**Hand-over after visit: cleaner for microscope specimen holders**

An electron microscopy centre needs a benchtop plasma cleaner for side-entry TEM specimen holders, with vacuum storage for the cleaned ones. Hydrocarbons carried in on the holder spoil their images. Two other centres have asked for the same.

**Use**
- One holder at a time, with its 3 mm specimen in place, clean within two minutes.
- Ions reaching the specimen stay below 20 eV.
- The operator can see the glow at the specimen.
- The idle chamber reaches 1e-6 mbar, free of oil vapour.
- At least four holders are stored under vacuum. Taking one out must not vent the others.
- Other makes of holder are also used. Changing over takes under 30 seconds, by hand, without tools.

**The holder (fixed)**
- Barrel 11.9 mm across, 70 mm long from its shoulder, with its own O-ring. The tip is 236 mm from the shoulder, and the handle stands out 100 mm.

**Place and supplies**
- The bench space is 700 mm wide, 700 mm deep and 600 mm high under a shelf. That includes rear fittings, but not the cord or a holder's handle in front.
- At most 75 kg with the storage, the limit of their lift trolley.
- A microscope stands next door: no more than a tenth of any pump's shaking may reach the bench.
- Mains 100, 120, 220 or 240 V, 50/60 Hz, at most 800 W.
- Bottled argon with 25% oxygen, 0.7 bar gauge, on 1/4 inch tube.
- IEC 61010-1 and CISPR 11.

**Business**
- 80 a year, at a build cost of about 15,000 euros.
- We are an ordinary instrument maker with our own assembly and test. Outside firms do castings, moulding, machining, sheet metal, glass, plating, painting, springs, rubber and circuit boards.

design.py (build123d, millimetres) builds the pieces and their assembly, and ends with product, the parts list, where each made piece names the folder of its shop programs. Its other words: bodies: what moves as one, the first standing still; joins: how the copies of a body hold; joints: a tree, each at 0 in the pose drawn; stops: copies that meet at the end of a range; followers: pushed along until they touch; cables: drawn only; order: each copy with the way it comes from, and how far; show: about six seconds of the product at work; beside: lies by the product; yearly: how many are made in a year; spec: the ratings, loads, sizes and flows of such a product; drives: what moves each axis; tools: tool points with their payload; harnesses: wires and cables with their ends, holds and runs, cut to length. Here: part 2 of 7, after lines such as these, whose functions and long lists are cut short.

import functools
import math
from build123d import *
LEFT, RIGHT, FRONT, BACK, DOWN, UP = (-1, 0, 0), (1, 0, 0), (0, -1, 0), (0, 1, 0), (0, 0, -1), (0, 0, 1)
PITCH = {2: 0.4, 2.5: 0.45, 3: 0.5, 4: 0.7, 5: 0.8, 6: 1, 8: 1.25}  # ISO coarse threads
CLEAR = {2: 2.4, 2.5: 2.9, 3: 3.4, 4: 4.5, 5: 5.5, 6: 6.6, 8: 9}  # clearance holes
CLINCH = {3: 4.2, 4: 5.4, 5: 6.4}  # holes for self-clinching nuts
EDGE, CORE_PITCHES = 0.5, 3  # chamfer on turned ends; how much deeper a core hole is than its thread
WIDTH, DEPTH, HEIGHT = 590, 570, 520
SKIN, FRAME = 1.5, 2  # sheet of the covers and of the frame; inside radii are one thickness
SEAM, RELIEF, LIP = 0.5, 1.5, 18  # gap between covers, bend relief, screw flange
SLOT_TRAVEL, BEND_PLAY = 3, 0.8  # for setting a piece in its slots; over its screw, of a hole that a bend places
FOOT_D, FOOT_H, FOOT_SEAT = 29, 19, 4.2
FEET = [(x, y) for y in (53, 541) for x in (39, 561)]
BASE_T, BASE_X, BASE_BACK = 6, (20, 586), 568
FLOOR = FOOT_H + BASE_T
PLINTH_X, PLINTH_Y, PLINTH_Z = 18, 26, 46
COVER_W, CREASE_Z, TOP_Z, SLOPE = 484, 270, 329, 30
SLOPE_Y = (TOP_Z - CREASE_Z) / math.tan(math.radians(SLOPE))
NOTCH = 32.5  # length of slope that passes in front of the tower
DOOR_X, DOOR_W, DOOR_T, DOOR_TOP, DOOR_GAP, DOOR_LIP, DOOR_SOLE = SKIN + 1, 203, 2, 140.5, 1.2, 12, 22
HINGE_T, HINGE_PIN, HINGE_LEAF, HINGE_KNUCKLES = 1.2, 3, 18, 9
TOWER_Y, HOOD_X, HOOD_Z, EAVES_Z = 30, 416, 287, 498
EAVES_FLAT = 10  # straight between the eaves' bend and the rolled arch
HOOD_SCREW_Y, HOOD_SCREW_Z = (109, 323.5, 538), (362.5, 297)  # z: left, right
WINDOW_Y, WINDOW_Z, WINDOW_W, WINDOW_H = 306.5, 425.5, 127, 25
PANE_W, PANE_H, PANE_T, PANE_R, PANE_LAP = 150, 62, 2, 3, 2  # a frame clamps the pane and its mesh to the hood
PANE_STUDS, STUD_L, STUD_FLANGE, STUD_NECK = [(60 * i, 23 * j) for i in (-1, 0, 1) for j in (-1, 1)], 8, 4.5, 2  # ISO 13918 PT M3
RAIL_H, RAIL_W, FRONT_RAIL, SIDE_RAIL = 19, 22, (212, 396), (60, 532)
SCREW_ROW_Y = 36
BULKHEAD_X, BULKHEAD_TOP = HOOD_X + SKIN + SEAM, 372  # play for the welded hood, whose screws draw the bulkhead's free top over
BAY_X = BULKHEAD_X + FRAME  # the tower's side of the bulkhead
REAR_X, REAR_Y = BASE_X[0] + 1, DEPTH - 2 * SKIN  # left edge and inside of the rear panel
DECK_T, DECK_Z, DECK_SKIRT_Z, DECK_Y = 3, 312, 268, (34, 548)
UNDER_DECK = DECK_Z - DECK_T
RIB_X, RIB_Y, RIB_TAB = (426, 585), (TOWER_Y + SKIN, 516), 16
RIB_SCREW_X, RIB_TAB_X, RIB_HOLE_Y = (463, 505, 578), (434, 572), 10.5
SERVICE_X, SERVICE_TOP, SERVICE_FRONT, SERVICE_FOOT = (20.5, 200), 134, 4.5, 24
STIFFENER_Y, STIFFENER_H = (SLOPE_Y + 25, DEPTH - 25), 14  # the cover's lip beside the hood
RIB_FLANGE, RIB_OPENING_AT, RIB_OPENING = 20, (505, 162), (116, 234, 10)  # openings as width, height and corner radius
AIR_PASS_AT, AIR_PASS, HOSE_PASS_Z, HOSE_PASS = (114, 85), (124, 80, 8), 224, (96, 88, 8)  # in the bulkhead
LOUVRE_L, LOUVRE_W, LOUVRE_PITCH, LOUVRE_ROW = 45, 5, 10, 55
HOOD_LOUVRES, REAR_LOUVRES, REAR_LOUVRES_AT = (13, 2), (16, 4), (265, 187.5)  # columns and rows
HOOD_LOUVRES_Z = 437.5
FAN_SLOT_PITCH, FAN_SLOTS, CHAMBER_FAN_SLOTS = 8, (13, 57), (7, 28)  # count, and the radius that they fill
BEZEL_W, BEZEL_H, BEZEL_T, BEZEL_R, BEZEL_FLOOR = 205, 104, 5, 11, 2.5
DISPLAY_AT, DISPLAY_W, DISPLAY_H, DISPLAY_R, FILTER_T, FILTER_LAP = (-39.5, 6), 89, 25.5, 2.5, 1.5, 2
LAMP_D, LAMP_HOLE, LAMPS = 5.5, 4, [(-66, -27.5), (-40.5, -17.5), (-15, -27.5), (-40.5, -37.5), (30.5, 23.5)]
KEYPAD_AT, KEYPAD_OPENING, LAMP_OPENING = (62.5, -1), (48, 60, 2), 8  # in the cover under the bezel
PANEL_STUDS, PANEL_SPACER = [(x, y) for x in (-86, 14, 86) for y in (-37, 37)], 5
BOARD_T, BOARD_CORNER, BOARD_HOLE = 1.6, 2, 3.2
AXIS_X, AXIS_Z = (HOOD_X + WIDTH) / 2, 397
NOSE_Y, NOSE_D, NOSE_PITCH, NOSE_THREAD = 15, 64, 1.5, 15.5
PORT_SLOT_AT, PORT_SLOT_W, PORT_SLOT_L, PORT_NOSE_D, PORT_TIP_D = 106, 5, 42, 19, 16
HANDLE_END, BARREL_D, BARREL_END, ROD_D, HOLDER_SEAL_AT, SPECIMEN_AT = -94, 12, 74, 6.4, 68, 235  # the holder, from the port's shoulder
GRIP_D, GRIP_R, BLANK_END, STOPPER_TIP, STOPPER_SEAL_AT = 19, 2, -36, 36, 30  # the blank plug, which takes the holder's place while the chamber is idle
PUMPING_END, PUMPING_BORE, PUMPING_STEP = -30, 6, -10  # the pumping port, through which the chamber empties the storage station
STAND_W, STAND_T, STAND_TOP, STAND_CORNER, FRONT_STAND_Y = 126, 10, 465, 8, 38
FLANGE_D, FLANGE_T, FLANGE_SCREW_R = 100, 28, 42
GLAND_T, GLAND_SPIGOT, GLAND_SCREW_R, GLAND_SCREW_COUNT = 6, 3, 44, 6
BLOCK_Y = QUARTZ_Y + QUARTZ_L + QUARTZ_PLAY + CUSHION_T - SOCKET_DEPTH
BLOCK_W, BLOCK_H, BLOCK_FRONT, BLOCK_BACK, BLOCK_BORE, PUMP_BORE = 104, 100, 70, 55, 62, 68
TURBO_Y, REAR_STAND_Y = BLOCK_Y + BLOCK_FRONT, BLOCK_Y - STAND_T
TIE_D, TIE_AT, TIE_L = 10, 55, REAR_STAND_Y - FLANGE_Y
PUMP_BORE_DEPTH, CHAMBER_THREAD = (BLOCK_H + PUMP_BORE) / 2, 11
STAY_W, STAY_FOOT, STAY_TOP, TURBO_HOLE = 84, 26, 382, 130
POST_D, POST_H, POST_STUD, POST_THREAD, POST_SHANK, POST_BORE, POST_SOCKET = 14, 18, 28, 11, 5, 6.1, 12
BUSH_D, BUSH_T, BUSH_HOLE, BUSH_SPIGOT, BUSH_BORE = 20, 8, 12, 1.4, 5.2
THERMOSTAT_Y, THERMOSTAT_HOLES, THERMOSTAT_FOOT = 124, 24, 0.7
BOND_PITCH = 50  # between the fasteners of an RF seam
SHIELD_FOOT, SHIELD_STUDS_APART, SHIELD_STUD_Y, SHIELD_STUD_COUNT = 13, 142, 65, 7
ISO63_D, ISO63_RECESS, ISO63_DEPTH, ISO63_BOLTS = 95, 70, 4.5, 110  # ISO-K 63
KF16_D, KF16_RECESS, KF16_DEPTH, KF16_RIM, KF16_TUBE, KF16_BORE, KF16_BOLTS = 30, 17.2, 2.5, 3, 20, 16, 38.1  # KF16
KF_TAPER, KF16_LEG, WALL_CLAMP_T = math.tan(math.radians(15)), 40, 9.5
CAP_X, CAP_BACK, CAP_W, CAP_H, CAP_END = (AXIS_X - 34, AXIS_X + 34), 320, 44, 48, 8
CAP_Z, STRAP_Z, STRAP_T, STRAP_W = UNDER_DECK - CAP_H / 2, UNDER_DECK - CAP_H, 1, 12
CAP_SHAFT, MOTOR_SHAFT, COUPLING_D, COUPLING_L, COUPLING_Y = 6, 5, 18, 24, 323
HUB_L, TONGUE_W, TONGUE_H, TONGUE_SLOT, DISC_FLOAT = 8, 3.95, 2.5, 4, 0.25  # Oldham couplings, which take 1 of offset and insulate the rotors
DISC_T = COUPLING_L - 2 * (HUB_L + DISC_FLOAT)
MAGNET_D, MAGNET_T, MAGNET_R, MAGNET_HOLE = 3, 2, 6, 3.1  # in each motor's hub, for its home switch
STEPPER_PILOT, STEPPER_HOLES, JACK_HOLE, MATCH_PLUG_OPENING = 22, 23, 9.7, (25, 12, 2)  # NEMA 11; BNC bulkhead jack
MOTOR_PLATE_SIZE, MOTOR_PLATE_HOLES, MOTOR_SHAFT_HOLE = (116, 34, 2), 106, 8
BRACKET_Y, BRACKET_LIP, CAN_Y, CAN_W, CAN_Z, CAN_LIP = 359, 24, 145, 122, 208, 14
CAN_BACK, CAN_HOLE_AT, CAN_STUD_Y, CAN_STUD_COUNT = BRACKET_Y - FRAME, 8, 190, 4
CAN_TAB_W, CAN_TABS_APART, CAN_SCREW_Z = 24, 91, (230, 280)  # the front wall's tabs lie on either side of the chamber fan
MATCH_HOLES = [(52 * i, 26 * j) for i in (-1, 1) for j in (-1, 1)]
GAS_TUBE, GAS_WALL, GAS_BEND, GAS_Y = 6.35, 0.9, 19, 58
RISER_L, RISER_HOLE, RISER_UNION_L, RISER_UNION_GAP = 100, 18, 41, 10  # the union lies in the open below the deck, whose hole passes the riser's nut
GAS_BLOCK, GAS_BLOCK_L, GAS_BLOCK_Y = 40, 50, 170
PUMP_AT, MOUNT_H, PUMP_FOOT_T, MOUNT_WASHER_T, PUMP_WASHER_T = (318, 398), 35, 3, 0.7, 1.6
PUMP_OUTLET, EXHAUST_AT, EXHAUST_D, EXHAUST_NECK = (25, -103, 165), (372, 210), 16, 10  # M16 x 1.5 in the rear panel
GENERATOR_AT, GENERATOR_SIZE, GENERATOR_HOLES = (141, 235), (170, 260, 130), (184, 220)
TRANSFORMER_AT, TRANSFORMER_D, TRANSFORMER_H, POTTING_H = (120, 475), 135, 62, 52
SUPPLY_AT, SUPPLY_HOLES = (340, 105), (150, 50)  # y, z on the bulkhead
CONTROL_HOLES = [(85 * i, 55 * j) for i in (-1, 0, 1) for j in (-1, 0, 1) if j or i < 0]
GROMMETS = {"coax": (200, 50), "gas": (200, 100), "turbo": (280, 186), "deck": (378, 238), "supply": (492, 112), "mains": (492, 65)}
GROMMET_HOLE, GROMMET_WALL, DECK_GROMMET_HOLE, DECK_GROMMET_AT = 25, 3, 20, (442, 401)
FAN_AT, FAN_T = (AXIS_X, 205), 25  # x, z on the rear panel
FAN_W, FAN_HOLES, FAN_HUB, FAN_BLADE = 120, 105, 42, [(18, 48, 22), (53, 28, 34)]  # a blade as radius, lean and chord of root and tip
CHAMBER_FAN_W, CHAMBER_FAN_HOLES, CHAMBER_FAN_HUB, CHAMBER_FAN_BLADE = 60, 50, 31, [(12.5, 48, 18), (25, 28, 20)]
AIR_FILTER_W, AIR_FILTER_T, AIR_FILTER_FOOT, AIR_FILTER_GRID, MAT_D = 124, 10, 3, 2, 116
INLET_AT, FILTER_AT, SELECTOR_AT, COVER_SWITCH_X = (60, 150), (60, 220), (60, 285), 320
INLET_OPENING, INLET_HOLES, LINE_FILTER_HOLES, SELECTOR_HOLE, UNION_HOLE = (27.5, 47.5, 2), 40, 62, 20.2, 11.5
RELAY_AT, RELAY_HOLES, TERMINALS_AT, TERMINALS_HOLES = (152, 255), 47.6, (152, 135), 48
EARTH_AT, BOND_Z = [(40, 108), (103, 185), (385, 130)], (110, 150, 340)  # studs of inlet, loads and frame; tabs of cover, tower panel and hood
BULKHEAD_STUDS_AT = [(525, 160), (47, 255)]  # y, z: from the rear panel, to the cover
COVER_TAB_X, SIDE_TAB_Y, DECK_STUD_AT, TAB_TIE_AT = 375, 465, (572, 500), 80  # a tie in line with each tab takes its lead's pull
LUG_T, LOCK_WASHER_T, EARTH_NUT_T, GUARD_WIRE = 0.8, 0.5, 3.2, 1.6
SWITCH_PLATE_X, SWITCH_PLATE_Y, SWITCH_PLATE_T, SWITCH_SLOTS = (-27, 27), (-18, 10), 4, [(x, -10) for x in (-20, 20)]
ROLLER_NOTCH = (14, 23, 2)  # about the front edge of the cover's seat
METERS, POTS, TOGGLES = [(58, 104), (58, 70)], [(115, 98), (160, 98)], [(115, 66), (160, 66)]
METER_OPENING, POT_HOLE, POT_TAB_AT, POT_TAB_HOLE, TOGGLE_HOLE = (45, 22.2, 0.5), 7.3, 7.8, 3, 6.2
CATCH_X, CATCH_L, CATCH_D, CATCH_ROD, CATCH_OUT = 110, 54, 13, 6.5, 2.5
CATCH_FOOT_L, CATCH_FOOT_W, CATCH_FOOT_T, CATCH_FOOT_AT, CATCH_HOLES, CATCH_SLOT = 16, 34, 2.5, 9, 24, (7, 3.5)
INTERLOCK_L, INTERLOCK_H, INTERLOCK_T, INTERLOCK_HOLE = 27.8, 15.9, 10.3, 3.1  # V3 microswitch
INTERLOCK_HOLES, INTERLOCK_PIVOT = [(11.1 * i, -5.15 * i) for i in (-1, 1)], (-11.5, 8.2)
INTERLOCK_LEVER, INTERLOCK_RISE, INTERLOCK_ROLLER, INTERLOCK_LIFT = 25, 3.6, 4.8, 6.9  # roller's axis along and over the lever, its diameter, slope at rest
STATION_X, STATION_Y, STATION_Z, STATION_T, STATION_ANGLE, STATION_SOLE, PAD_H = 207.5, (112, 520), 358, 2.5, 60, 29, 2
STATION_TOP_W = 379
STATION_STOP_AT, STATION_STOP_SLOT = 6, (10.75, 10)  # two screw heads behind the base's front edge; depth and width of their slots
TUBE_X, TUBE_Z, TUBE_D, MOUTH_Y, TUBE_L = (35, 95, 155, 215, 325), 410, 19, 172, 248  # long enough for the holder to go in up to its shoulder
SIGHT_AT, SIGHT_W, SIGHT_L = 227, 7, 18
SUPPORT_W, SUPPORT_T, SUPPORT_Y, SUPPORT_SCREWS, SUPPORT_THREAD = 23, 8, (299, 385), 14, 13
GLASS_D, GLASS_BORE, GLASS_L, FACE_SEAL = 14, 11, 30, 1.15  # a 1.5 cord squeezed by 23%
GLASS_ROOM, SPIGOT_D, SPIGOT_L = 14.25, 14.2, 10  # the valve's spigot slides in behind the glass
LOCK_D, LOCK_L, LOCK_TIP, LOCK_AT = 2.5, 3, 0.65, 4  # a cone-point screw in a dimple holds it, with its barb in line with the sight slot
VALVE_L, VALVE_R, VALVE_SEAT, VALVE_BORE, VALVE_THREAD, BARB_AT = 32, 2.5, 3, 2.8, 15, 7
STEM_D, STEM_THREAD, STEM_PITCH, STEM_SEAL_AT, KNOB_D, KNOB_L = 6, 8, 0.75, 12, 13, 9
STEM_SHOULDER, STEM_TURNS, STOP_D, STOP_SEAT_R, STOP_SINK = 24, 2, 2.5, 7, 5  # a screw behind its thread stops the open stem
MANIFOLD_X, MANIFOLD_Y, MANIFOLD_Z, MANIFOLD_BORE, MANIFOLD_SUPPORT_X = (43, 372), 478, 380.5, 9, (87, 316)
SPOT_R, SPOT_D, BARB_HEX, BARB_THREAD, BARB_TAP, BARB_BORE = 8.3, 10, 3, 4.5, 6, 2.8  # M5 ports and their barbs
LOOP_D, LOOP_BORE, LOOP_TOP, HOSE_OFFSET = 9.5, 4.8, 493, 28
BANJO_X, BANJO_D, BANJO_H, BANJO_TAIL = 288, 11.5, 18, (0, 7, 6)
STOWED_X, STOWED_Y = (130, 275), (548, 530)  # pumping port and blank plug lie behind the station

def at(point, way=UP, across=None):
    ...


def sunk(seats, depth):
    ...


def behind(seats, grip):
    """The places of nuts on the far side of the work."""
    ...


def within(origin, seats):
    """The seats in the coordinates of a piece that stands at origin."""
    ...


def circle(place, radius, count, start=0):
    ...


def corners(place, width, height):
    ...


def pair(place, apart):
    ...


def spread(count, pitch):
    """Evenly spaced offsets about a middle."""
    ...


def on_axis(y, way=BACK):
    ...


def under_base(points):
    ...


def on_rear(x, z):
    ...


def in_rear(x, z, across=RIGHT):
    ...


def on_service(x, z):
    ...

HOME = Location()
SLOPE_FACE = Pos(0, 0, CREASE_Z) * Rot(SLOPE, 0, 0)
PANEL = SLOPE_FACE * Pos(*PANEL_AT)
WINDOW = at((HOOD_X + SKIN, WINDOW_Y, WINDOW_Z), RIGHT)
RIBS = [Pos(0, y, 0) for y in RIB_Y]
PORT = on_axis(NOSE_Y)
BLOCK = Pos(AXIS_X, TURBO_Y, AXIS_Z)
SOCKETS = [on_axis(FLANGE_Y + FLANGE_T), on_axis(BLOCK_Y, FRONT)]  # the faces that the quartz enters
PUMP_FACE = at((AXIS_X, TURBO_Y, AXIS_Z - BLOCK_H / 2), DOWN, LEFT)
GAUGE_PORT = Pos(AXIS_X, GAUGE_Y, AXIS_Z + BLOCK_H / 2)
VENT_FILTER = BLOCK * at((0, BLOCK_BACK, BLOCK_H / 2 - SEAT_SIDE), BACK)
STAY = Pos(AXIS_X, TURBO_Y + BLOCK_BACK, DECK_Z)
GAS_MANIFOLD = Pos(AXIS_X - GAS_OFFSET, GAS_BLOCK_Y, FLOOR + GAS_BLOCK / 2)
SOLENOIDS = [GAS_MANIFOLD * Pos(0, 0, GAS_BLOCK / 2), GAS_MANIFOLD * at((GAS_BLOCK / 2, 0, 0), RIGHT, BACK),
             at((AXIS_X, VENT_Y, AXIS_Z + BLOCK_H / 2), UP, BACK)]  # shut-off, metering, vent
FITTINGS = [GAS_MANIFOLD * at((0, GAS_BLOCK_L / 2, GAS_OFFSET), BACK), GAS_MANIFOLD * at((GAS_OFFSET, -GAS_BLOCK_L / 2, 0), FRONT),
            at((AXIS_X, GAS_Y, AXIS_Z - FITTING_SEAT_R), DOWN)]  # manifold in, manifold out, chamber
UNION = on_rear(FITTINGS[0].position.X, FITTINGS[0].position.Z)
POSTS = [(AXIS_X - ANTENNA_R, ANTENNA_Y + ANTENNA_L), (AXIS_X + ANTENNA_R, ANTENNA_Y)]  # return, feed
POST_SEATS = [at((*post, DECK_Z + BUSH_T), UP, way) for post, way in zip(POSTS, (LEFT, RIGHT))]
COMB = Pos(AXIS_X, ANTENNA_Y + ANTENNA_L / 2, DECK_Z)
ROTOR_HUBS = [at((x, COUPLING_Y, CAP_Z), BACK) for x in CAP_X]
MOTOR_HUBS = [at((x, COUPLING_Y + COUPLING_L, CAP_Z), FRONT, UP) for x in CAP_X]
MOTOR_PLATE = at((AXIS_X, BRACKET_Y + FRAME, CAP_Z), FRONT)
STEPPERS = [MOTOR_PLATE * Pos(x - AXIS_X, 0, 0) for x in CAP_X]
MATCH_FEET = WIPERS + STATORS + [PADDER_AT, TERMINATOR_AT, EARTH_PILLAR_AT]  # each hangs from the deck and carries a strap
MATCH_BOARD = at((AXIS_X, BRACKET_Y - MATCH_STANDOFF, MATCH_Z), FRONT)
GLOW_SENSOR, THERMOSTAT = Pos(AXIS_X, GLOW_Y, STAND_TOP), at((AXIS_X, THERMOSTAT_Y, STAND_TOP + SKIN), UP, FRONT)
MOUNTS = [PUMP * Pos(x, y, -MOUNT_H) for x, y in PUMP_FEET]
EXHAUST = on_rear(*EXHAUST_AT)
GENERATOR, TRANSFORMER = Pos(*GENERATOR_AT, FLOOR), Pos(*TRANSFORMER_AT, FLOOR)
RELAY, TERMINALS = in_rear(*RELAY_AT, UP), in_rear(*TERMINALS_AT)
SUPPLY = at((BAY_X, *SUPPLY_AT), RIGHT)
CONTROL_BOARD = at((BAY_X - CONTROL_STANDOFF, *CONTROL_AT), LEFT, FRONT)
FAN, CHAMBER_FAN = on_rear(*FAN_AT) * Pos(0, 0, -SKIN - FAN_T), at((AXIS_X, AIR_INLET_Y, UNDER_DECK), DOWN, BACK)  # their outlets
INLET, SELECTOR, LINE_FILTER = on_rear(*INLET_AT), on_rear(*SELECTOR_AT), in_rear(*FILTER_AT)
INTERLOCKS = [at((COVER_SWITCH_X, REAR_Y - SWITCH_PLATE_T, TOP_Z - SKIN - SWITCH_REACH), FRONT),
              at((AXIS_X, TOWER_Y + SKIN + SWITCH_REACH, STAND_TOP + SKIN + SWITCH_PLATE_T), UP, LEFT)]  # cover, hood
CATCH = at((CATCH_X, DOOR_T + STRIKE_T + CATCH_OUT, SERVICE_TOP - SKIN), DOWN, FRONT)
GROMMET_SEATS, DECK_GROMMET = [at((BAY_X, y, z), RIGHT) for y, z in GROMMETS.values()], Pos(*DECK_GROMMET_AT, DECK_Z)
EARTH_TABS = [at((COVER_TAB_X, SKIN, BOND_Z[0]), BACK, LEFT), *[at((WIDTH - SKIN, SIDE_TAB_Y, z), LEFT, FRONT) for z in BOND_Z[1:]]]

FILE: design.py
TIE_MOUNTS = {  # what they stick to: {name: place, whose x runs along the bundle}
    "Base plate-1": {"cord": at((212, 490, FLOOR), UP, FRONT), "coax 1": Pos(365, GROMMETS["coax"][0], FLOOR),
                     "coax 2": at((463, 265, FLOOR), UP, BACK), "coax 3": at((463, 330, FLOOR), UP, BACK),
                     **{f"service {k}": at((x, 78, FLOOR), UP, LEFT) for k, x in enumerate((345, 270, 195, 145, 95), 1)}},
    "Bulkhead-1": {name: at((BULKHEAD_X, y, z), LEFT) for name, y, z in (("supply 1", 285, 145), ("supply 2", 365, 130), ("supply 3", 445, 112),
                                                                         ("deck 1", 320, 238), ("match 1", 280, 258), ("match 2", 328, 258),
                                                                         ("rear 1", 255, 276), ("rear 2", 392, 276), ("rear 3", 536, 276))},
    "Rear panel-1": {"primary 1": in_rear(108, 150, UP), "primary 2": in_rear(110, 245, UP), "pump": in_rear(175, 188, LEFT),
                     **{f"mains {k}": in_rear(x, 52) for k, x in enumerate((195, 275, 355), 1)},
                     "rear 4": in_rear(365, 285, LEFT), "rear 5": in_rear(270, 305, LEFT), "rear 6": in_rear(190, 312, LEFT)},
    "Tower rib-2": {"fan lead": at((436.5, RIB_Y[1], 130), FRONT)},
    "Match can-1": {"can 1": at((455, 283, CAN_Z), DOWN), "can 2": at((490, 315, CAN_Z), DOWN, BACK),
                    **{f"can {k}": at((458, y, CAN_Z), DOWN, FRONT) for k, y in enumerate((245, 162), 3)}},
    "Deck-1": {"deck 2": at((BAY_X + DECK_T, DECK_GROMMET_AT[1], 288), RIGHT, UP)},
    "Stepper-1": {"match 3": at((CAP_X[0], BRACKET_Y + FRAME + 32, CAP_Z + 2), BACK)},
    "Pumping block-1": {"deck 3": at((AXIS_X - BLOCK_W / 2, DECK_GROMMET_AT[1], 415), LEFT, UP)},
    "Shield-1": {f"deck {k}": at((458, y, STAND_TOP + SKIN), UP, FRONT) for k, y in enumerate((335, 215, 100), 4)},
    **{cover: {f"earth {k}": EARTH_TABS[k - 1] * Pos(TAB_TIE_AT, 0, 0)} for k, cover in enumerate(("Cover top-1", "Tower panel-1", "Hood shell-1"), 1)},
}
TIES = {name: (copy, place) for copy, mounts in TIE_MOUNTS.items() for name, place in mounts.items()}

# Sockets and lead exits on the bought units, whose z points the way that the cable leaves
GENERATOR_JACK, GENERATOR_CONTROL = at((GENERATOR_SIZE[0] / 2, -35, 30), RIGHT), at((GENERATOR_SIZE[0] / 2 + 5, -75, 75), RIGHT)
GENERATOR_INLET, TRANSFORMER_LEADS = at((55, GENERATOR_SIZE[1] / 2, 25), BACK), Pos(-8, 48, TRANSFORMER_H + 3)
TURBO_SOCKET, GAUGE_SOCKET, PUMP_GLAND = Pos(0, -74, 162.4), Pos(0, 0, 85), at((-44, -66, 74), LEFT)
STEPPER_SOCKET, METER_TERMINALS, FAN_LEADS = at((0, -17, -32), DOWN), at((0, 0, -43), DOWN), at((0, -58.8, 0), DOWN)
CHAMBER_FAN_LEADS = at((0, -CHAMBER_FAN_W / 2, 2.5), FRONT)

CONTAINERS = [at((x, MOUTH_Y, TUBE_Z), BACK, LEFT) for x in TUBE_X]  # their y is up
VALVES = [place * Pos(0, 0, TUBE_L) for place in CONTAINERS]
GLASSES = sunk(VALVES, SPIGOT_L + FACE_SEAL + GLASS_L)
SUPPORTS = [Pos(x, y, STATION_Z) for x in TUBE_X for y in SUPPORT_Y]
MANIFOLD_SUPPORTS = [at((x, MANIFOLD_Y, STATION_Z), UP, BACK) for x in MANIFOLD_SUPPORT_X]
MANIFOLD = at((MANIFOLD_X[0], MANIFOLD_Y, MANIFOLD_Z), RIGHT)
PLUGS = [at((x, MANIFOLD_Y, MANIFOLD_Z), way) for x, way in zip(MANIFOLD_X, (LEFT, RIGHT))]
VALVE_BARBS = [Pos(x, MOUTH_Y + TUBE_L + BARB_AT, TUBE_Z + SPOT_R) for x in TUBE_X]
MANIFOLD_BARBS = [Pos(x + HOSE_OFFSET, MANIFOLD_Y, MANIFOLD_Z + SPOT_R) for x in TUBE_X]
BANJO = Pos(BANJO_X, MANIFOLD_Y, MANIFOLD_Z + SPOT_R)
PUMPING_PORT, BLANK_PLUG = [at((x, y, TOP_Z + GRIP_D / 2), way) for x, y, way in zip(STOWED_X, STOWED_Y, (RIGHT, LEFT))]
PUMPING_BARB = PUMPING_PORT * at((0, 0, PUMPING_END), DOWN)
LINE_ENDS = [(BANJO * Pos(BANJO_TAIL)).position, (PUMPING_BARB * Pos(0, 0, BARB_HEX)).position]
STATION = Pos(STATION_X, sum(STATION_Y) / 2, STATION_Z)
STATION_H, STATION_L = STATION_Z - TOP_Z - PAD_H, STATION_Y[1] - STATION_Y[0]
STATION_W = STATION_TOP_W + 2 * STATION_H / math.tan(math.radians(STATION_ANGLE))
PADS = corners(STATION * Pos(0, 0, -STATION_H), STATION_W - 38, STATION_L - 40)
STATION_STOPS = pair(Pos(STATION_X, STATION_Y[0] + STATION_STOP_AT, TOP_Z), STATION_W - 38)

# ---- Seats of the screws
SERVICE_FEET = under_base([(x, SCREW_ROW_Y) for x in (88.5, 167)])
FRONT_RAIL_FEET = under_base([(x, SCREW_ROW_Y) for x in (226, 304.5, 383)])
SIDE_RAIL_FEET = under_base([(33, y) for y in (90, 300, 510)])
BULKHEAD_FEET = under_base([(406, y) for y in (80, 300, 520)])
RIB_FEET = under_base([(x, y + RIB_HOLE_Y) for y in RIB_Y for x in RIB_SCREW_X])
REAR_FEET = under_base([(x, 556) for x in (80, 225, 375, 520)])
BASE_SCREWS = SERVICE_FEET + SIDE_RAIL_FEET + BULKHEAD_FEET + RIB_FEET + REAR_FEET
HINGE_SCREWS = [on_service(x, 34.5) * Pos(0, 0, HINGE_T) for x in (39, 110.5, 182)]
HOOD_LEFT = [at((HOOD_X, y, HOOD_SCREW_Z[0]), LEFT) for y in HOOD_SCREW_Y]
HOOD_RIGHT = [at((WIDTH, y, HOOD_SCREW_Z[1]), RIGHT) for y in HOOD_SCREW_Y]
SKIRT_SCREWS = [at((PLINTH_X, y, 35), LEFT) for y in (130, 470)]
TOP_REAR_SCREWS = [at((x, DEPTH, TOP_Z - 11), BACK) for x in (40, 208, 376)]
TOWER_REAR_SCREWS = [at((WIDTH - 11, DEPTH, z), BACK) for z in (80, 260)]
TOWER_FRONT_SCREWS = [at((436, TOWER_Y, z), FRONT) for z in (80, 240)]
BULKHEAD_REAR_SCREWS = [on_rear(406, z) for z in (80, 260)]
DECK_SIDE_SCREWS = [at((BULKHEAD_X, y, 278), LEFT) for y in (70, 220, 370, 520)]
DECK_TOP_SCREWS = [at((x, y + RIB_HOLE_Y, DECK_Z)) for y in RIB_Y for x in RIB_TAB_X]
BEZEL_SCREWS = [PANEL * Pos(x, y, BEZEL_FLOOR) for x, y in PANEL_STUDS]
CATCH_SCREWS = [CATCH * Pos(-CATCH_FOOT_AT, y, CATCH_FOOT_T) for y in spread(2, CATCH_HOLES)]

HANDLE_SCREWS = circle(PORT * at((0, 0, HANDLE_END), DOWN), 10, 3, 65)
FLANGE_SCREWS = circle(on_axis(FRONT_STAND_Y, FRONT), FLANGE_SCREW_R, 4, 45)
BLOCK_SCREWS = corners(on_axis(REAR_STAND_Y, FRONT), 84, 80)
TIE_SCREWS = [s for place in (on_axis(FRONT_STAND_Y, FRONT), on_axis(BLOCK_Y)) for s in corners(place, 2 * TIE_AT, 2 * TIE_AT)]
GLAND_SCREWS = [s for place in SOCKETS for s in circle(place * Pos(0, 0, GLAND_T), GLAND_SCREW_R, GLAND_SCREW_COUNT)]
STAND_MIDDLES = (FRONT_STAND_Y + STAND_T / 2, REAR_STAND_Y + STAND_T / 2)
STAND_SCREWS = [s for y in STAND_MIDDLES for s in pair(at((AXIS_X, y, UNDER_DECK), DOWN), 110)]
SHIELD_SCREWS = [at((AXIS_X + way[0] * (STAND_W / 2 + SKIN), y, z), way) for y in STAND_MIDDLES for way in (LEFT, RIGHT) for z in (380, 425)]
STAY_SCREWS = pair(STAY * at((0, DECK_T, STAY_TOP - DECK_Z - 12), BACK), 60)
STAY_FEET = pair(STAY * Pos(0, 17, DECK_T), 60)
WALL_CLAMP_SCREWS = circle(GAUGE_PORT * Pos(0, 0, WALL_CLAMP_T), KF16_BOLTS / 2, 6)
COMB_SCREWS = pair(COMB * at((0, 0, -DECK_T), DOWN, BACK), 56)
POST_SIDE = at((POST_D / 2, 0, POST_H - 5), RIGHT)
POST_SCREWS = [seat * POST_SIDE for seat in POST_SEATS]
CAP_SCREWS = [at((*p, DECK_Z)) for p in MATCH_FEET]
STRAP_SCREWS = [at((*p, STRAP_Z - STRAP_T), DOWN) for p in POSTS + MATCH_FEET]
HUB_SIDE = at((0, COUPLING_D / 2, HUB_L / 2), BACK)
ROTOR_HUB_SCREWS, MOTOR_HUB_SCREWS = [[place * HUB_SIDE * Pos(0, 0, 5 - (COUPLING_D - d) / 2) for place in hubs]
                                      for hubs, d in ((ROTOR_HUBS, CAP_SHAFT), (MOTOR_HUBS, MOTOR_SHAFT))]
MOTOR_PLATE_SCREWS = behind(pair(MOTOR_PLATE, MOTOR_PLATE_HOLES), 0)
STEPPER_SCREWS = [s for place in STEPPERS for s in corners(place * Pos(0, 0, FRAME), STEPPER_HOLES, STEPPER_HOLES)]
BRACKET_SCREWS = pair(at((AXIS_X, BRACKET_Y - BRACKET_LIP + 7, UNDER_DECK - FRAME), DOWN), 32)
MATCH_SCREWS = [MATCH_BOARD * Pos(*p, BOARD_T) for p in MATCH_HOLES]
THERMOSTAT_SCREWS = pair(THERMOSTAT * Pos(0, 0, THERMOSTAT_FOOT), THERMOSTAT_HOLES)
SHIELD_NUTS = [s for k in range(SHIELD_STUD_COUNT) for s in pair(at((AXIS_X, SHIELD_STUD_Y + BOND_PITCH * k, DECK_Z + SKIN)), SHIELD_STUDS_APART)]
CAN_ROWS = [(CAN_Y - CAN_HOLE_AT, CAN_TABS_APART)] + [(CAN_STUD_Y + BOND_PITCH * k, CAN_W + 2 * CAN_HOLE_AT) for k in range(CAN_STUD_COUNT)]
CAN_NUTS = [s for y, apart in CAN_ROWS for s in pair(at((AXIS_X, y, UNDER_DECK - SKIN), DOWN), apart)]
DECK_STUDS = sunk(SHIELD_NUTS + CAN_NUTS, SKIN + DECK_T)  # their heads are flush, as a flange lies on each face of the deck
CAN_SCREWS = ([s for z in CAN_SCREW_Z for s in pair(at((AXIS_X, CAN_BACK - SKIN, z), FRONT), CAN_W + 2 * CAN_HOLE_AT)]
              + [at((AXIS_X + x, CAN_BACK - SKIN, CAN_Z - CAN_HOLE_AT), FRONT) for x in spread(3, BOND_PITCH)])
INTERLOCK_SCREWS = [place * Pos(*p, INTERLOCK_T) for place in INTERLOCKS for p in INTERLOCK_HOLES]
SWITCH_PLATE_SCREWS = [place * Pos(*p) for place in INTERLOCKS for p in SWITCH_SLOTS]

GAS_MANIFOLD_SCREWS = pair(GAS_MANIFOLD * at((-10, 0, -GAS_BLOCK / 2 - BASE_T), DOWN, BACK), 36)
MOUNT_SCREWS, PUMP_SCREWS = behind(MOUNTS, BASE_T), sunk(MOUNTS, -MOUNT_H - PUMP_FOOT_T)
GENERATOR_SCREWS = corners(GENERATOR * Pos(0, 0, 2), *GENERATOR_HOLES)
RELAY_SCREWS, TERMINALS_SCREWS = behind(pair(RELAY, RELAY_HOLES), SKIN), behind(pair(TERMINALS, TERMINALS_HOLES), SKIN)
SUPPLY_SCREWS = behind(corners(SUPPLY, *SUPPLY_HOLES), FRAME)
BOARD_SCREWS = [CONTROL_BOARD * Pos(*p, BOARD_T) for p in CONTROL_HOLES]
FAN_SCREWS = corners(on_rear(*FAN_AT) * Pos(0, 0, AIR_FILTER_FOOT), FAN_HOLES, FAN_HOLES)
CHAMBER_FAN_SCREWS = corners(CHAMBER_FAN * Pos(0, 0, FAN_T), CHAMBER_FAN_HOLES, CHAMBER_FAN_HOLES)
INLET_SCREWS = pair(INLET * Pos(0, 0, 3), INLET_HOLES)
FILTER_SCREWS = pair(on_rear(*FILTER_AT), LINE_FILTER_HOLES)
STUDS = {"Rear panel-1": [on_rear(*p) for p in EARTH_AT], "Bulkhead-1": [at((BAY_X, *p), RIGHT) for p in BULKHEAD_STUDS_AT],
         "Tower rib-2": [at((574, RIB_Y[1] + FRAME, BOND_Z[1]), BACK)], "Deck-1": [at((*DECK_STUD_AT, UNDER_DECK), DOWN)]}
EARTH_STUDS = [stud for studs in STUDS.values() for stud in studs]
STUD_NUTS = [nut for studs, sheet in zip(STUDS.values(), (SKIN, FRAME, FRAME, DECK_T)) for nut in behind(studs, sheet + LOCK_WASHER_T)]
LUG_SEATS = sunk(STUD_NUTS, -EARTH_NUT_T)
LUG_NUTS = [seat * Pos(0, 0, lugs * LUG_T + LOCK_WASHER_T) for seat, lugs in zip(LUG_SEATS, (1, 2, 1, 1, 1, 1, 1))]
SUPPORT_FEET = [s for place in SUPPORTS + MANIFOLD_SUPPORTS for s in behind(pair(place, SUPPORT_SCREWS), STATION_T)]
SUPPORT_SET_SCREWS = [place * at((0, 0, z - STATION_Z - TUBE_D / 2 - 6), DOWN)
                      for places, z in ((SUPPORTS, TUBE_Z), (MANIFOLD_SUPPORTS, MANIFOLD_Z)) for place in places]

# ---- Faces of the machined pieces, in their own coordinates, and their blind threads as (seats, thread, depth)
PORT_SLOT = at((0, -PORT_NOSE_D / 2, PORT_SLOT_AT), FRONT, UP)
FLANGE_INLET, = within(PORT, FITTINGS[2:])
FLANGE_THREADS = [(within(PORT, sunk(FLANGE_SCREWS, STAND_T)), 5, CHAMBER_THREAD), (within(PORT, sunk(GLAND_SCREWS[:6], GLAND_T)), 4, 7.5)]
BLOCK_MOUTH, BLOCK_PUMP, BLOCK_GAUGE, BLOCK_VENT, BLOCK_BREATHER = within(BLOCK, [SOCKETS[1], PUMP_FACE, GAUGE_PORT, SOLENOIDS[2], VENT_FILTER])
BLOCK_THREADS = {"gland": (within(BLOCK, sunk(GLAND_SCREWS[6:], GLAND_T)), 4, 7.5),
                 "stand": (within(BLOCK, sunk(BLOCK_SCREWS, STAND_T)), 5, CHAMBER_THREAD),
                 "stay": (within(BLOCK, sunk(STAY_SCREWS, DECK_T)), 5, CHAMBER_THREAD),
                 "claws": (circle(BLOCK_PUMP, ISO63_BOLTS / 2, 4, 45), 8, 14),
                 "gauge": (within(BLOCK, sunk(WALL_CLAMP_SCREWS, WALL_CLAMP_T)), 5, 8),
                 "breather": ([BLOCK_BREATHER], 5, 6)}
GLAND_HOLES = within(SOCKETS[0], GLAND_SCREWS[:6])
GAS_SEATS, GAS_PORTS = within(GAS_MANIFOLD, SOLENOIDS[:2]), within(GAS_MANIFOLD, FITTINGS[:2])
GAS_MANIFOLD_THREADS = (within(GAS_MANIFOLD, sunk(GAS_MANIFOLD_SCREWS, BASE_T)), 4, 11)
COMB_THREADS = (within(COMB, sunk(COMB_SCREWS, DECK_T)), 4, 14)
CAP_THREADS = [at((0, way[1] * CAP_H / 2, 0), way) for way in (FRONT, BACK)]  # mounting and terminal
MAGNET_SEAT = at((MAGNET_R, 0, 0), DOWN)
DISC_FACES = [at((0, 0, 0), DOWN, BACK), at((0, 0, DISC_T))]  # each has a slot along its y, so that the two cross
MOTOR_PLATE_SINKS = within(MOTOR_PLATE, STEPPER_SCREWS)
SUPPORT_SOLE = at((0, 0, 0), DOWN)
SUPPORT_THREADS = (pair(SUPPORT_SOLE, SUPPORT_SCREWS), 3, 7)
SIGHT_SLOT = at((0, TUBE_D / 2, SIGHT_AT), BACK, UP)
LOCK_HOLE = at((0, TUBE_D / 2, TUBE_L - LOCK_AT), BACK, UP)
VALVE_PORT, VALVE_DIMPLE = at((0, SPOT_R, BARB_AT), BACK, UP), at((0, SPIGOT_D / 2, -LOCK_AT), BACK, UP)
VALVE_STOP = at((0, -STOP_SEAT_R, STEM_SHOULDER + STEM_TURNS * STEM_PITCH + STOP_D / 2), FRONT, UP)
MANIFOLD_PORTS = within(MANIFOLD, MANIFOLD_BARBS + [BANJO])


# ======== Features, each worked on the part that is being built

LOW = (Align.CENTER, Align.CENTER, Align.MIN)
HIGH = (Align.CENTER, Align.CENTER, Align.MAX)
CUT = Mode.SUBTRACT


def block(x, y, z, mode=Mode.ADD):
    """A box between the limits x, y and z."""
    with Locations((sum(x) / 2, sum(y) / 2, sum(z) / 2)):
        Box(x[1] - x[0], y[1] - y[0], z[1] - z[0], mode=mode)


def disc(d, z0, z1, mode=Mode.ADD, place=HOME):
    with Locations(place * Pos(0, 0, z0)):
        Cylinder(d / 2, z1 - z0, align=LOW, mode=mode)


def hexagon(flats, z0, z1, mode=Mode.ADD):
    with BuildSketch(Plane.XY.offset(z0)) as outline:
        RegularPolygon(flats / 2, 6, major_radius=False, rotation=30)
    extrude(outline.sketch, z1 - z0, mode=mode)


def turned(*profile, mode=Mode.ADD, place=HOME):
    """Revolves a profile of (diameter, z) about z."""
    with BuildSketch(Plane(place * Plane.XZ.location)) as section:
        Polygon(*[(d / 2, z) for d, z in profile], align=None)
    revolve(section.sketch, place.z_axis, mode=mode)


def groove(d, z0, z1):
    """A groove from outside, down to d."""
    turned((d, z0), (3 * d, z0), (3 * d, z1), (d, z1), mode=CUT)


def chamfered_bar(d, length):
    turned((0, 0), (d - 2 * EDGE, 0), (d, EDGE), (d, length - EDGE), (d - 2 * EDGE, length), (0, length))


def drill(seats, d, depth=12, origin=HOME):
    """Holes from the seats into a piece that stands at origin."""
    with Locations(*within(origin, seats)):
        Cylinder(d / 2, depth, align=HIGH, mode=CUT)


def tap(seats, d, depth, pitch=None):
    """Blind threads, with their deeper core holes."""
    pitch = pitch or PITCH[d]
    drill(seats, round(d - pitch, 1), depth + CORE_PITCHES * pitch)
    drill(seats, d, depth)


def slot(seat, length, width, depth):
    with BuildSketch(Plane(seat)) as outline:
        SlotOverall(length, width)
    extrude(outline.sketch, -depth, mode=CUT)


def opening(seats, width, height, radius, depth=6):
    with BuildPart() as punch:
        with BuildSketch():
            RectangleRounded(width, height, radius)
        extrude(amount=-depth)
    with Locations(*seats):
        add(punch.part, mode=CUT)


def fan_slots(seat, count, radius):
    """A grille of slots that fill a circle."""
    for x in spread(count, FAN_SLOT_PITCH):
        slot(seat * at((x, 0, 0), UP, BACK), 2 * round(math.sqrt(radius ** 2 - x ** 2)), LOUVRE_W, DECK_T)


def bent_section(points, t):
    """The section of a bent sheet: the points are the corners of one face, and the metal lies to their left."""
    face = [Vector(p) for p in points]
    ways = [(b - a).normalized() for a, b in zip(face, face[1:])]
    lefts = [Vector(-w.Y, w.X) for w in ways]
    other = [p + (a + b) * (t / (1 + a.dot(b))) for p, a, b in zip(face, lefts[:1] + lefts, lefts + lefts[-1:])]
    with BuildSketch() as section:
        Polygon(*face, *other[::-1], align=None)
        for p, q, a, b in zip(face[1:], other[1:], ways, ways[1:]):
            outside, inside = (p, q) if a.cross(b).Z > 0 else (q, p)
            fillet(section.vertices().sort_by_distance(inside)[0], t)
            fillet(section.vertices().sort_by_distance(outside)[0], 2 * t)
    return section.sketch


def prism(plane, sketch, span, mode=Mode.ADD):
    """Extrudes a sketch on a main plane between two values of the third coordinate."""
    way = Vector(*[abs(v) for v in plane.z_dir])
    extrude(Pos(way * span[0]) * (plane * sketch), span[1] - span[0], way, mode=mode)


def fold(plane, points, t, span):
    prism(plane, bent_section(points, t), span)


def swept(path, d, bore=0):
    with BuildSketch(Plane(path @ 0, z_dir=path % 0)) as section:
        Circle(d / 2)
        if bore:
            Circle(bore / 2, mode=CUT)
    sweep(section.sketch, path)

# ======== Covers

def make_cover_top():
    """Top, slope, front and front plinth, folded from one sheet."""
    edge = HOOD_X - SEAM
    with BuildPart() as cover:
        fold(Plane.YZ, [(DEPTH, TOP_Z - LIP), (DEPTH, TOP_Z), (SLOPE_Y, TOP_Z), (0, CREASE_Z), (0, PLINTH_Z),
                        (PLINTH_Y, PLINTH_Z), (PLINTH_Y, FLOOR)], SKIN, (0, COVER_W))
        block((0, DOOR_W + DOOR_GAP), (0, TOWER_Y), (0, DOOR_TOP + DOOR_GAP), CUT)
        with Locations(SLOPE_FACE * Pos(edge, NOTCH)):  # room for the tower
            Box(WIDTH, DEPTH, 20, align=(Align.MIN, Align.MIN, Align.CENTER), mode=CUT)
        block((edge, WIDTH), (SLOPE_Y, DEPTH), (HOOD_Z, TOP_Z), CUT)
        block((edge - 2 * SKIN, edge), STIFFENER_Y, (HOOD_Z, TOP_Z), CUT)
        fold(Plane.XZ, [(edge, TOP_Z - STIFFENER_H), (edge, TOP_Z), (edge - LIP, TOP_Z)], SKIN, STIFFENER_Y)
        for y in (STIFFENER_Y[0] - RELIEF, STIFFENER_Y[1]):
            block((edge - 2.5 * SKIN, edge), (y, y + RELIEF), (HOOD_Z, TOP_Z), CUT)
        opening([PANEL * Pos(*DISPLAY_AT)], DISPLAY_W + 4, DISPLAY_H + 6, 2)
        opening([PANEL * Pos(*KEYPAD_AT)], *KEYPAD_OPENING)
        drill([PANEL * Pos(*p) for p in LAMPS], LAMP_OPENING)
        drill(BEZEL_SCREWS, CLEAR[3])
        drill(TOP_REAR_SCREWS, CLEAR[4])
        drill(STATION_STOPS, CLINCH[5])
    return cover.part


def cover_inside():
    """The outline inside the cover's top sheet, to which its two end plates are cut."""
    inset = SKIN * math.tan(math.radians(SLOPE / 2)), SKIN * math.tan(math.radians(45 - SLOPE / 2))
    with BuildSketch() as outline:
        Polygon((SKIN, PLINTH_Z + SKIN), (REAR_Y, PLINTH_Z + SKIN), (REAR_Y, TOP_Z - SKIN), (SLOPE_Y + inset[0], TOP_Z - SKIN),
                (SKIN, CREASE_Z - inset[1]), align=None)
        fillet([v for v in outline.vertices() if v.X < DEPTH / 2], SKIN)
    return outline.sketch


def make_cover_side():
    # TIG welded into the top sheet and dressed flush; the seam's edge is left square
    with BuildPart() as side:
        prism(Plane.YZ, cover_inside(), (0, SKIN))
        block((0, SKIN), (0, DEPTH), (0, PLINTH_Z + 2 * SKIN), CUT)
        block((0, SKIN), (0, PLINTH_Y), (PLINTH_Z, DOOR_TOP + DOOR_GAP))  # beside the door
        fold(Plane.XZ, [(0, DOOR_TOP), (0, PLINTH_Z), (PLINTH_X, PLINTH_Z), (PLINTH_X, FLOOR)], SKIN, (PLINTH_Y, REAR_Y - RELIEF))
        block((0, SKIN), (PLINTH_Y - RELIEF, PLINTH_Y), (0, PLINTH_Z + 2.5 * SKIN), CUT)
        fold(Plane.XY, [(REAR_X - SEAM, DEPTH), (0, DEPTH), (0, DEPTH - LIP)], SKIN, (PLINTH_Z + 2 * SKIN, TOP_Z - LIP - SEAM))
        drill(SKIRT_SCREWS, CLEAR[4])
    return side.part


def make_cover_cheek():
    with BuildPart() as cheek:
        prism(Plane.YZ, cover_inside(), (COVER_W - SKIN, COVER_W))
        block((0, WIDTH), (TOWER_Y - 1, DEPTH), (0, TOP_Z), CUT)
    return cheek.part


def make_door_jamb():
    with BuildPart() as jamb:  # closes the gap beside the service panel
        fold(Plane.XY, [(SKIN, PLINTH_Y + LIP), (SKIN, PLINTH_Y), (SERVICE_X[0] - 1, PLINTH_Y)], SKIN, (PLINTH_Z + 5, DOOR_TOP))
    return jamb.part


def make_door():
    flat = (PLINTH_Z + 2 * DOOR_T, DOOR_TOP - 2 * DOOR_T)
    with BuildPart() as door:
        fold(Plane.YZ, [(DOOR_LIP, DOOR_TOP), (0, DOOR_TOP), (0, PLINTH_Z), (DOOR_SOLE, PLINTH_Z)], DOOR_T, (DOOR_X, DOOR_W - 2 * DOOR_T - SEAM))
        fold(Plane.XY, [(DOOR_X, 0), (DOOR_W, 0), (DOOR_W, DOOR_LIP)], DOOR_T, (flat[0] + SEAM, flat[1] - SEAM))
    return door.part


def hood_outline(inset):
    """The hood's section, that far inside its outer face: upright walls, a bend, a short straight and the arch."""
    half, rise = (WIDTH - HOOD_X) / 2, HEIGHT - EAVES_Z
    lean = 2 * math.atan(rise / half)
    for _ in range(20):
        lean = 2 * math.atan((rise - EAVES_FLAT * math.sin(lean)) / (half - EAVES_FLAT * math.cos(lean)))
    eaves = (half - inset, EAVES_Z - inset * math.tan(math.pi / 4 - lean / 2))
    spring = (half - EAVES_FLAT * math.cos(lean) - inset * math.sin(lean), EAVES_Z + EAVES_FLAT * math.sin(lean) - inset * math.cos(lean))
    right = [(AXIS_X + x, z) for x, z in ((eaves[0], HOOD_Z), eaves, spring)]
    left = [(2 * AXIS_X - x, z) for x, z in right[::-1]]
    with BuildSketch() as outline:
        with BuildLine():
            Polyline(*left, *right)
            ThreePointArc(right[-1], (AXIS_X, HEIGHT - inset), left[0])
        make_face()
        fillet([v for v in outline.vertices() if abs(v.Y - eaves[1]) < 0.01], 2 * SKIN - inset)
    return outline.sketch


def make_hood_shell():
    with BuildPart() as hood:
        prism(Plane.XZ, hood_outline(0), (TOWER_Y, DEPTH))
        prism(Plane.XZ, hood_outline(SKIN), (TOWER_Y, DEPTH), CUT)
        opening([WINDOW], WINDOW_W, WINDOW_H, 1)
        drill(HOOD_LEFT + HOOD_RIGHT, CLEAR[4])
    return hood.part


def make_hood_front():
    # TIG welded into the shell and dressed flush; the seam's edge is left square
    with BuildPart() as plate:
        prism(Plane.XZ, hood_outline(SKIN), (TOWER_Y, TOWER_Y + SKIN))
        drill([on_axis(TOWER_Y, FRONT)], NOSE_D + 3)
    return plate.part


def make_hood_back():
    with BuildPart() as plate:
        prism(Plane.XZ, hood_outline(SKIN), (DEPTH - SKIN, DEPTH))
        with BuildSketch(Plane.XZ.offset(-DEPTH)):
            with Locations((AXIS_X, HOOD_LOUVRES_Z)):  # outlet for the air that cools the chamber
                with GridLocations(LOUVRE_PITCH, LOUVRE_ROW, *HOOD_LOUVRES):
                    SlotOverall(LOUVRE_L, LOUVRE_W, rotation=90)
        extrude(amount=SKIN, mode=CUT)
    return plate.part


def window_plate(t, hole):
    with BuildPart() as plate:
        with BuildSketch():
            RectangleRounded(PANE_W, PANE_H, PANE_R)
            with Locations(*PANE_STUDS):
                Circle(hole / 2, mode=CUT)
        extrude(amount=t)
    return plate.part


def make_window_frame():
    with BuildPart() as frame:
        add(window_plate(SKIN, CLEAR[3]))
        opening([Pos(0, 0, SKIN)], WINDOW_W + 2 * PANE_LAP, WINDOW_H + 2 * PANE_LAP, PANE_R)
    return frame.part


def make_tower_panel():
    with BuildPart() as panel:
        fold(Plane.XY, [(RIB_X[0], TOWER_Y), (WIDTH, TOWER_Y), (WIDTH, DEPTH), (WIDTH - LIP, DEPTH)], SKIN, (FLOOR + SEAM, HOOD_Z - 1))
        drill(TOWER_FRONT_SCREWS + TOWER_REAR_SCREWS, CLEAR[4])
    return panel.part


# ======== Frame

def make_base_plate():
    with BuildPart() as plate:
        block(BASE_X, (PLINTH_Y, BASE_BACK), (FOOT_H, FLOOR))
        fillet(plate.edges().filter_by(Axis.Z), 3)
        drill(BASE_SCREWS + FRONT_RAIL_FEET, CLEAR[4])
        for seat in GAS_MANIFOLD_SCREWS:  # take up the length of the rigid inlet line
            slot(seat, CLEAR[4] + SLOT_TRAVEL, CLEAR[4], BASE_T)
        drill(MOUNT_SCREWS, CLEAR[6])
        drill([TRANSFORMER], CLEAR[8])
        drill(under_base(FEET), 5)  # tapped, as are the next
        drill(GENERATOR_SCREWS, 4)
    return plate.part


def make_front_rail():
    y = PLINTH_Y + SKIN
    with BuildPart() as rail:  # spot welded inside the cover's front plinth, which it bolts to the base
        fold(Plane.YZ, [(y, FLOOR + RAIL_H), (y, FLOOR), (y + RAIL_W, FLOOR)], SKIN, FRONT_RAIL)
        drill(FRONT_RAIL_FEET, CLINCH[4])
    return rail.part


def make_side_rail():
    x = PLINTH_X + SKIN
    with BuildPart() as rail:
        fold(Plane.XZ, [(x, FLOOR + RAIL_H), (x, FLOOR), (x + RAIL_W, FLOOR)], SKIN, SIDE_RAIL)
        drill(SIDE_RAIL_FEET + SKIRT_SCREWS, CLINCH[4])
    return rail.part


def make_bulkhead():
    with BuildPart() as wall:
        block((BULKHEAD_X, BAY_X), DECK_Y, (FLOOR + 3 * FRAME, BULKHEAD_TOP))
        fold(Plane.XZ, [(BAY_X - RAIL_W, FLOOR), (BAY_X, FLOOR), (BAY_X, DECK_Z)], FRAME, (DECK_Y[0], DECK_Y[1] - 4))
        fold(Plane.XY, [(BAY_X, DECK_Y[0]), (BAY_X, REAR_Y), (BAY_X - RAIL_W, REAR_Y)], FRAME, (PLINTH_Z + 4, HOOD_Z - 4))
        opening([at((BAY_X, *AIR_PASS_AT), RIGHT)], *AIR_PASS)
        opening([at((BAY_X, TURBO_Y, HOSE_PASS_Z), RIGHT)], *HOSE_PASS)
        drill(GROMMET_SEATS, GROMMET_HOLE)
        drill(BULKHEAD_FEET + HOOD_LEFT + BULKHEAD_REAR_SCREWS, CLINCH[4])
        drill(DECK_SIDE_SCREWS + SUPPLY_SCREWS + STUDS["Bulkhead-1"], CLEAR[4])
        drill(BOARD_SCREWS, CLINCH[3], 20)
    return wall.part


def make_tower_rib():
    shoulder = UNDER_DECK - 3 * FRAME
    with BuildPart() as rib:
        fold(Plane.YZ, [(0, shoulder), (0, FLOOR), (RIB_FLANGE, FLOOR)], FRAME, RIB_X)
        for x in (RIB_X[0], 2 * AXIS_X - RIB_X[0] - RIB_TAB):
            fold(Plane.YZ, [(RIB_FLANGE, UNDER_DECK), (0, UNDER_DECK), (0, DECK_SKIRT_Z)], FRAME, (x, x + RIB_TAB))
        opening([at((RIB_OPENING_AT[0], 0, RIB_OPENING_AT[1]), FRONT)], *RIB_OPENING)
        drill(RIB_FEET[:3] + DECK_TOP_SCREWS[:2] + TOWER_FRONT_SCREWS, CLINCH[4], origin=RIBS[0])
        drill(STUDS["Tower rib-2"], CLEAR[4], origin=RIBS[1])
    return rib.part


def make_deck():
    with BuildPart() as deck:  # carries the chamber and is the RF earth
        fold(Plane.XZ, [(WIDTH - SKIN, DECK_SKIRT_Z), (WIDTH - SKIN, DECK_Z), (BAY_X, DECK_Z), (BAY_X, DECK_SKIRT_Z)], DECK_T, DECK_Y)
        drill([Pos(AXIS_X, TURBO_Y, DECK_Z)], TURBO_HOLE)
        drill([DECK_GROMMET], DECK_GROMMET_HOLE)
        fan_slots(CHAMBER_FAN, *CHAMBER_FAN_SLOTS)
        drill([Pos(*p, DECK_Z) for p in POSTS], BUSH_HOLE)
        drill([Pos(AXIS_X, GAS_Y, DECK_Z)], RISER_HOLE)
        drill(HOOD_RIGHT + DECK_SIDE_SCREWS + BRACKET_SCREWS + sunk(CHAMBER_FAN_SCREWS, FAN_T), CLINCH[4])
        drill(SHIELD_NUTS + CAN_NUTS, 3)
        drill(STAY_FEET, CLINCH[5])
        drill(DECK_TOP_SCREWS + COMB_SCREWS + CAP_SCREWS + STUDS["Deck-1"], CLEAR[4])
        drill(STAND_SCREWS, CLEAR[5])
    return deck.part


def make_rear_panel():
    outside, right = REAR_Y + SKIN, WIDTH - 2 * SKIN - SEAM
    with BuildPart() as panel:
        fold(Plane.YZ, [(outside - RAIL_W, FLOOR), (outside, FLOOR), (outside, HOOD_Z - 1)], SKIN, (REAR_X, right))
        fold(Plane.YZ, [(outside, PLINTH_Z), (outside, TOP_Z - SKIN), (outside - LIP, TOP_Z - SKIN)], SKIN, (REAR_X, HOOD_X - SEAM))  # the cover's seat
        opening([Pos(COVER_SWITCH_X + INTERLOCK_PIVOT[0] + INTERLOCK_LEVER, outside - LIP, TOP_Z)], *ROLLER_NOTCH)
        opening([INLET], *INLET_OPENING)
        drill([SELECTOR], SELECTOR_HOLE)
        drill([UNION], UNION_HOLE)
        drill([EXHAUST], EXHAUST_D + 0.5)
        drill(REAR_FEET + TOP_REAR_SCREWS + TOWER_REAR_SCREWS + SWITCH_PLATE_SCREWS[:2], CLINCH[4])
        drill(INLET_SCREWS, CLINCH[3])
        drill(BULKHEAD_REAR_SCREWS + FAN_SCREWS + FILTER_SCREWS + RELAY_SCREWS + TERMINALS_SCREWS + STUDS["Rear panel-1"], CLEAR[4])
        fan_slots(on_rear(*FAN_AT), *FAN_SLOTS)
        with BuildSketch(Plane.XZ.offset(-outside)):
            with Locations(REAR_LOUVRES_AT):  # air outlet
                with GridLocations(LOUVRE_PITCH, LOUVRE_ROW, *REAR_LOUVRES):
                    SlotOverall(LOUVRE_L, LOUVRE_W, rotation=90)
        extrude(amount=SKIN, mode=CUT)
    return panel.part


def make_service_panel():
    web = (SERVICE_X[0], SERVICE_X[1] - 2 * SKIN - SEAM)
    with BuildPart() as panel:  # behind the door
        fold(Plane.YZ, [(SERVICE_FRONT, SERVICE_TOP - SKIN), (PLINTH_Y, SERVICE_TOP - SKIN), (PLINTH_Y, FLOOR), (PLINTH_Y + SERVICE_FOOT, FLOOR)], SKIN, web)
        fold(Plane.XY, [(SERVICE_X[1], SERVICE_FRONT), (SERVICE_X[1], PLINTH_Y + SKIN), (web[0], PLINTH_Y + SKIN)], SKIN,
             (PLINTH_Z + 6, SERVICE_TOP - 2 * SKIN - SEAM))
        opening([on_service(CATCH_X, SERVICE_TOP) * Pos(0, 0, SKIN + RELIEF)], CATCH_D + 2 * RELIEF, 2 * (SKIN + CATCH_D + RELIEF), 2)  # for the latch
        opening([on_service(*p) for p in METERS], *METER_OPENING)  # IEC 61554, 48 x 24
        drill([on_service(*p) for p in POTS], POT_HOLE)
        drill([on_service(x + POT_TAB_AT, z) for x, z in POTS], POT_TAB_HOLE)
        drill([on_service(*p) for p in TOGGLES], TOGGLE_HOLE)
        drill(SERVICE_FEET, CLINCH[4])
        drill(HINGE_SCREWS, CLINCH[5])
        drill(CATCH_SCREWS, CLINCH[3])
    return panel.part


def make_switch_plate():
    """Carries an interlock, and is set in its slots until a rule across the cover's seat presses it to the middle of its overtravel."""
    with BuildPart() as plate:
        block(SWITCH_PLATE_X, SWITCH_PLATE_Y, (-SWITCH_PLATE_T, 0))
        fillet(plate.edges().filter_by(Axis.Z), 3)
        for place in SWITCH_SLOTS:
            slot(at((*place, 0), UP, BACK), CLEAR[4] + SLOT_TRAVEL, CLEAR[4], SWITCH_PLATE_T)
        drill([Pos(*p) for p in INTERLOCK_HOLES], 3)  # tapped
    return plate.part
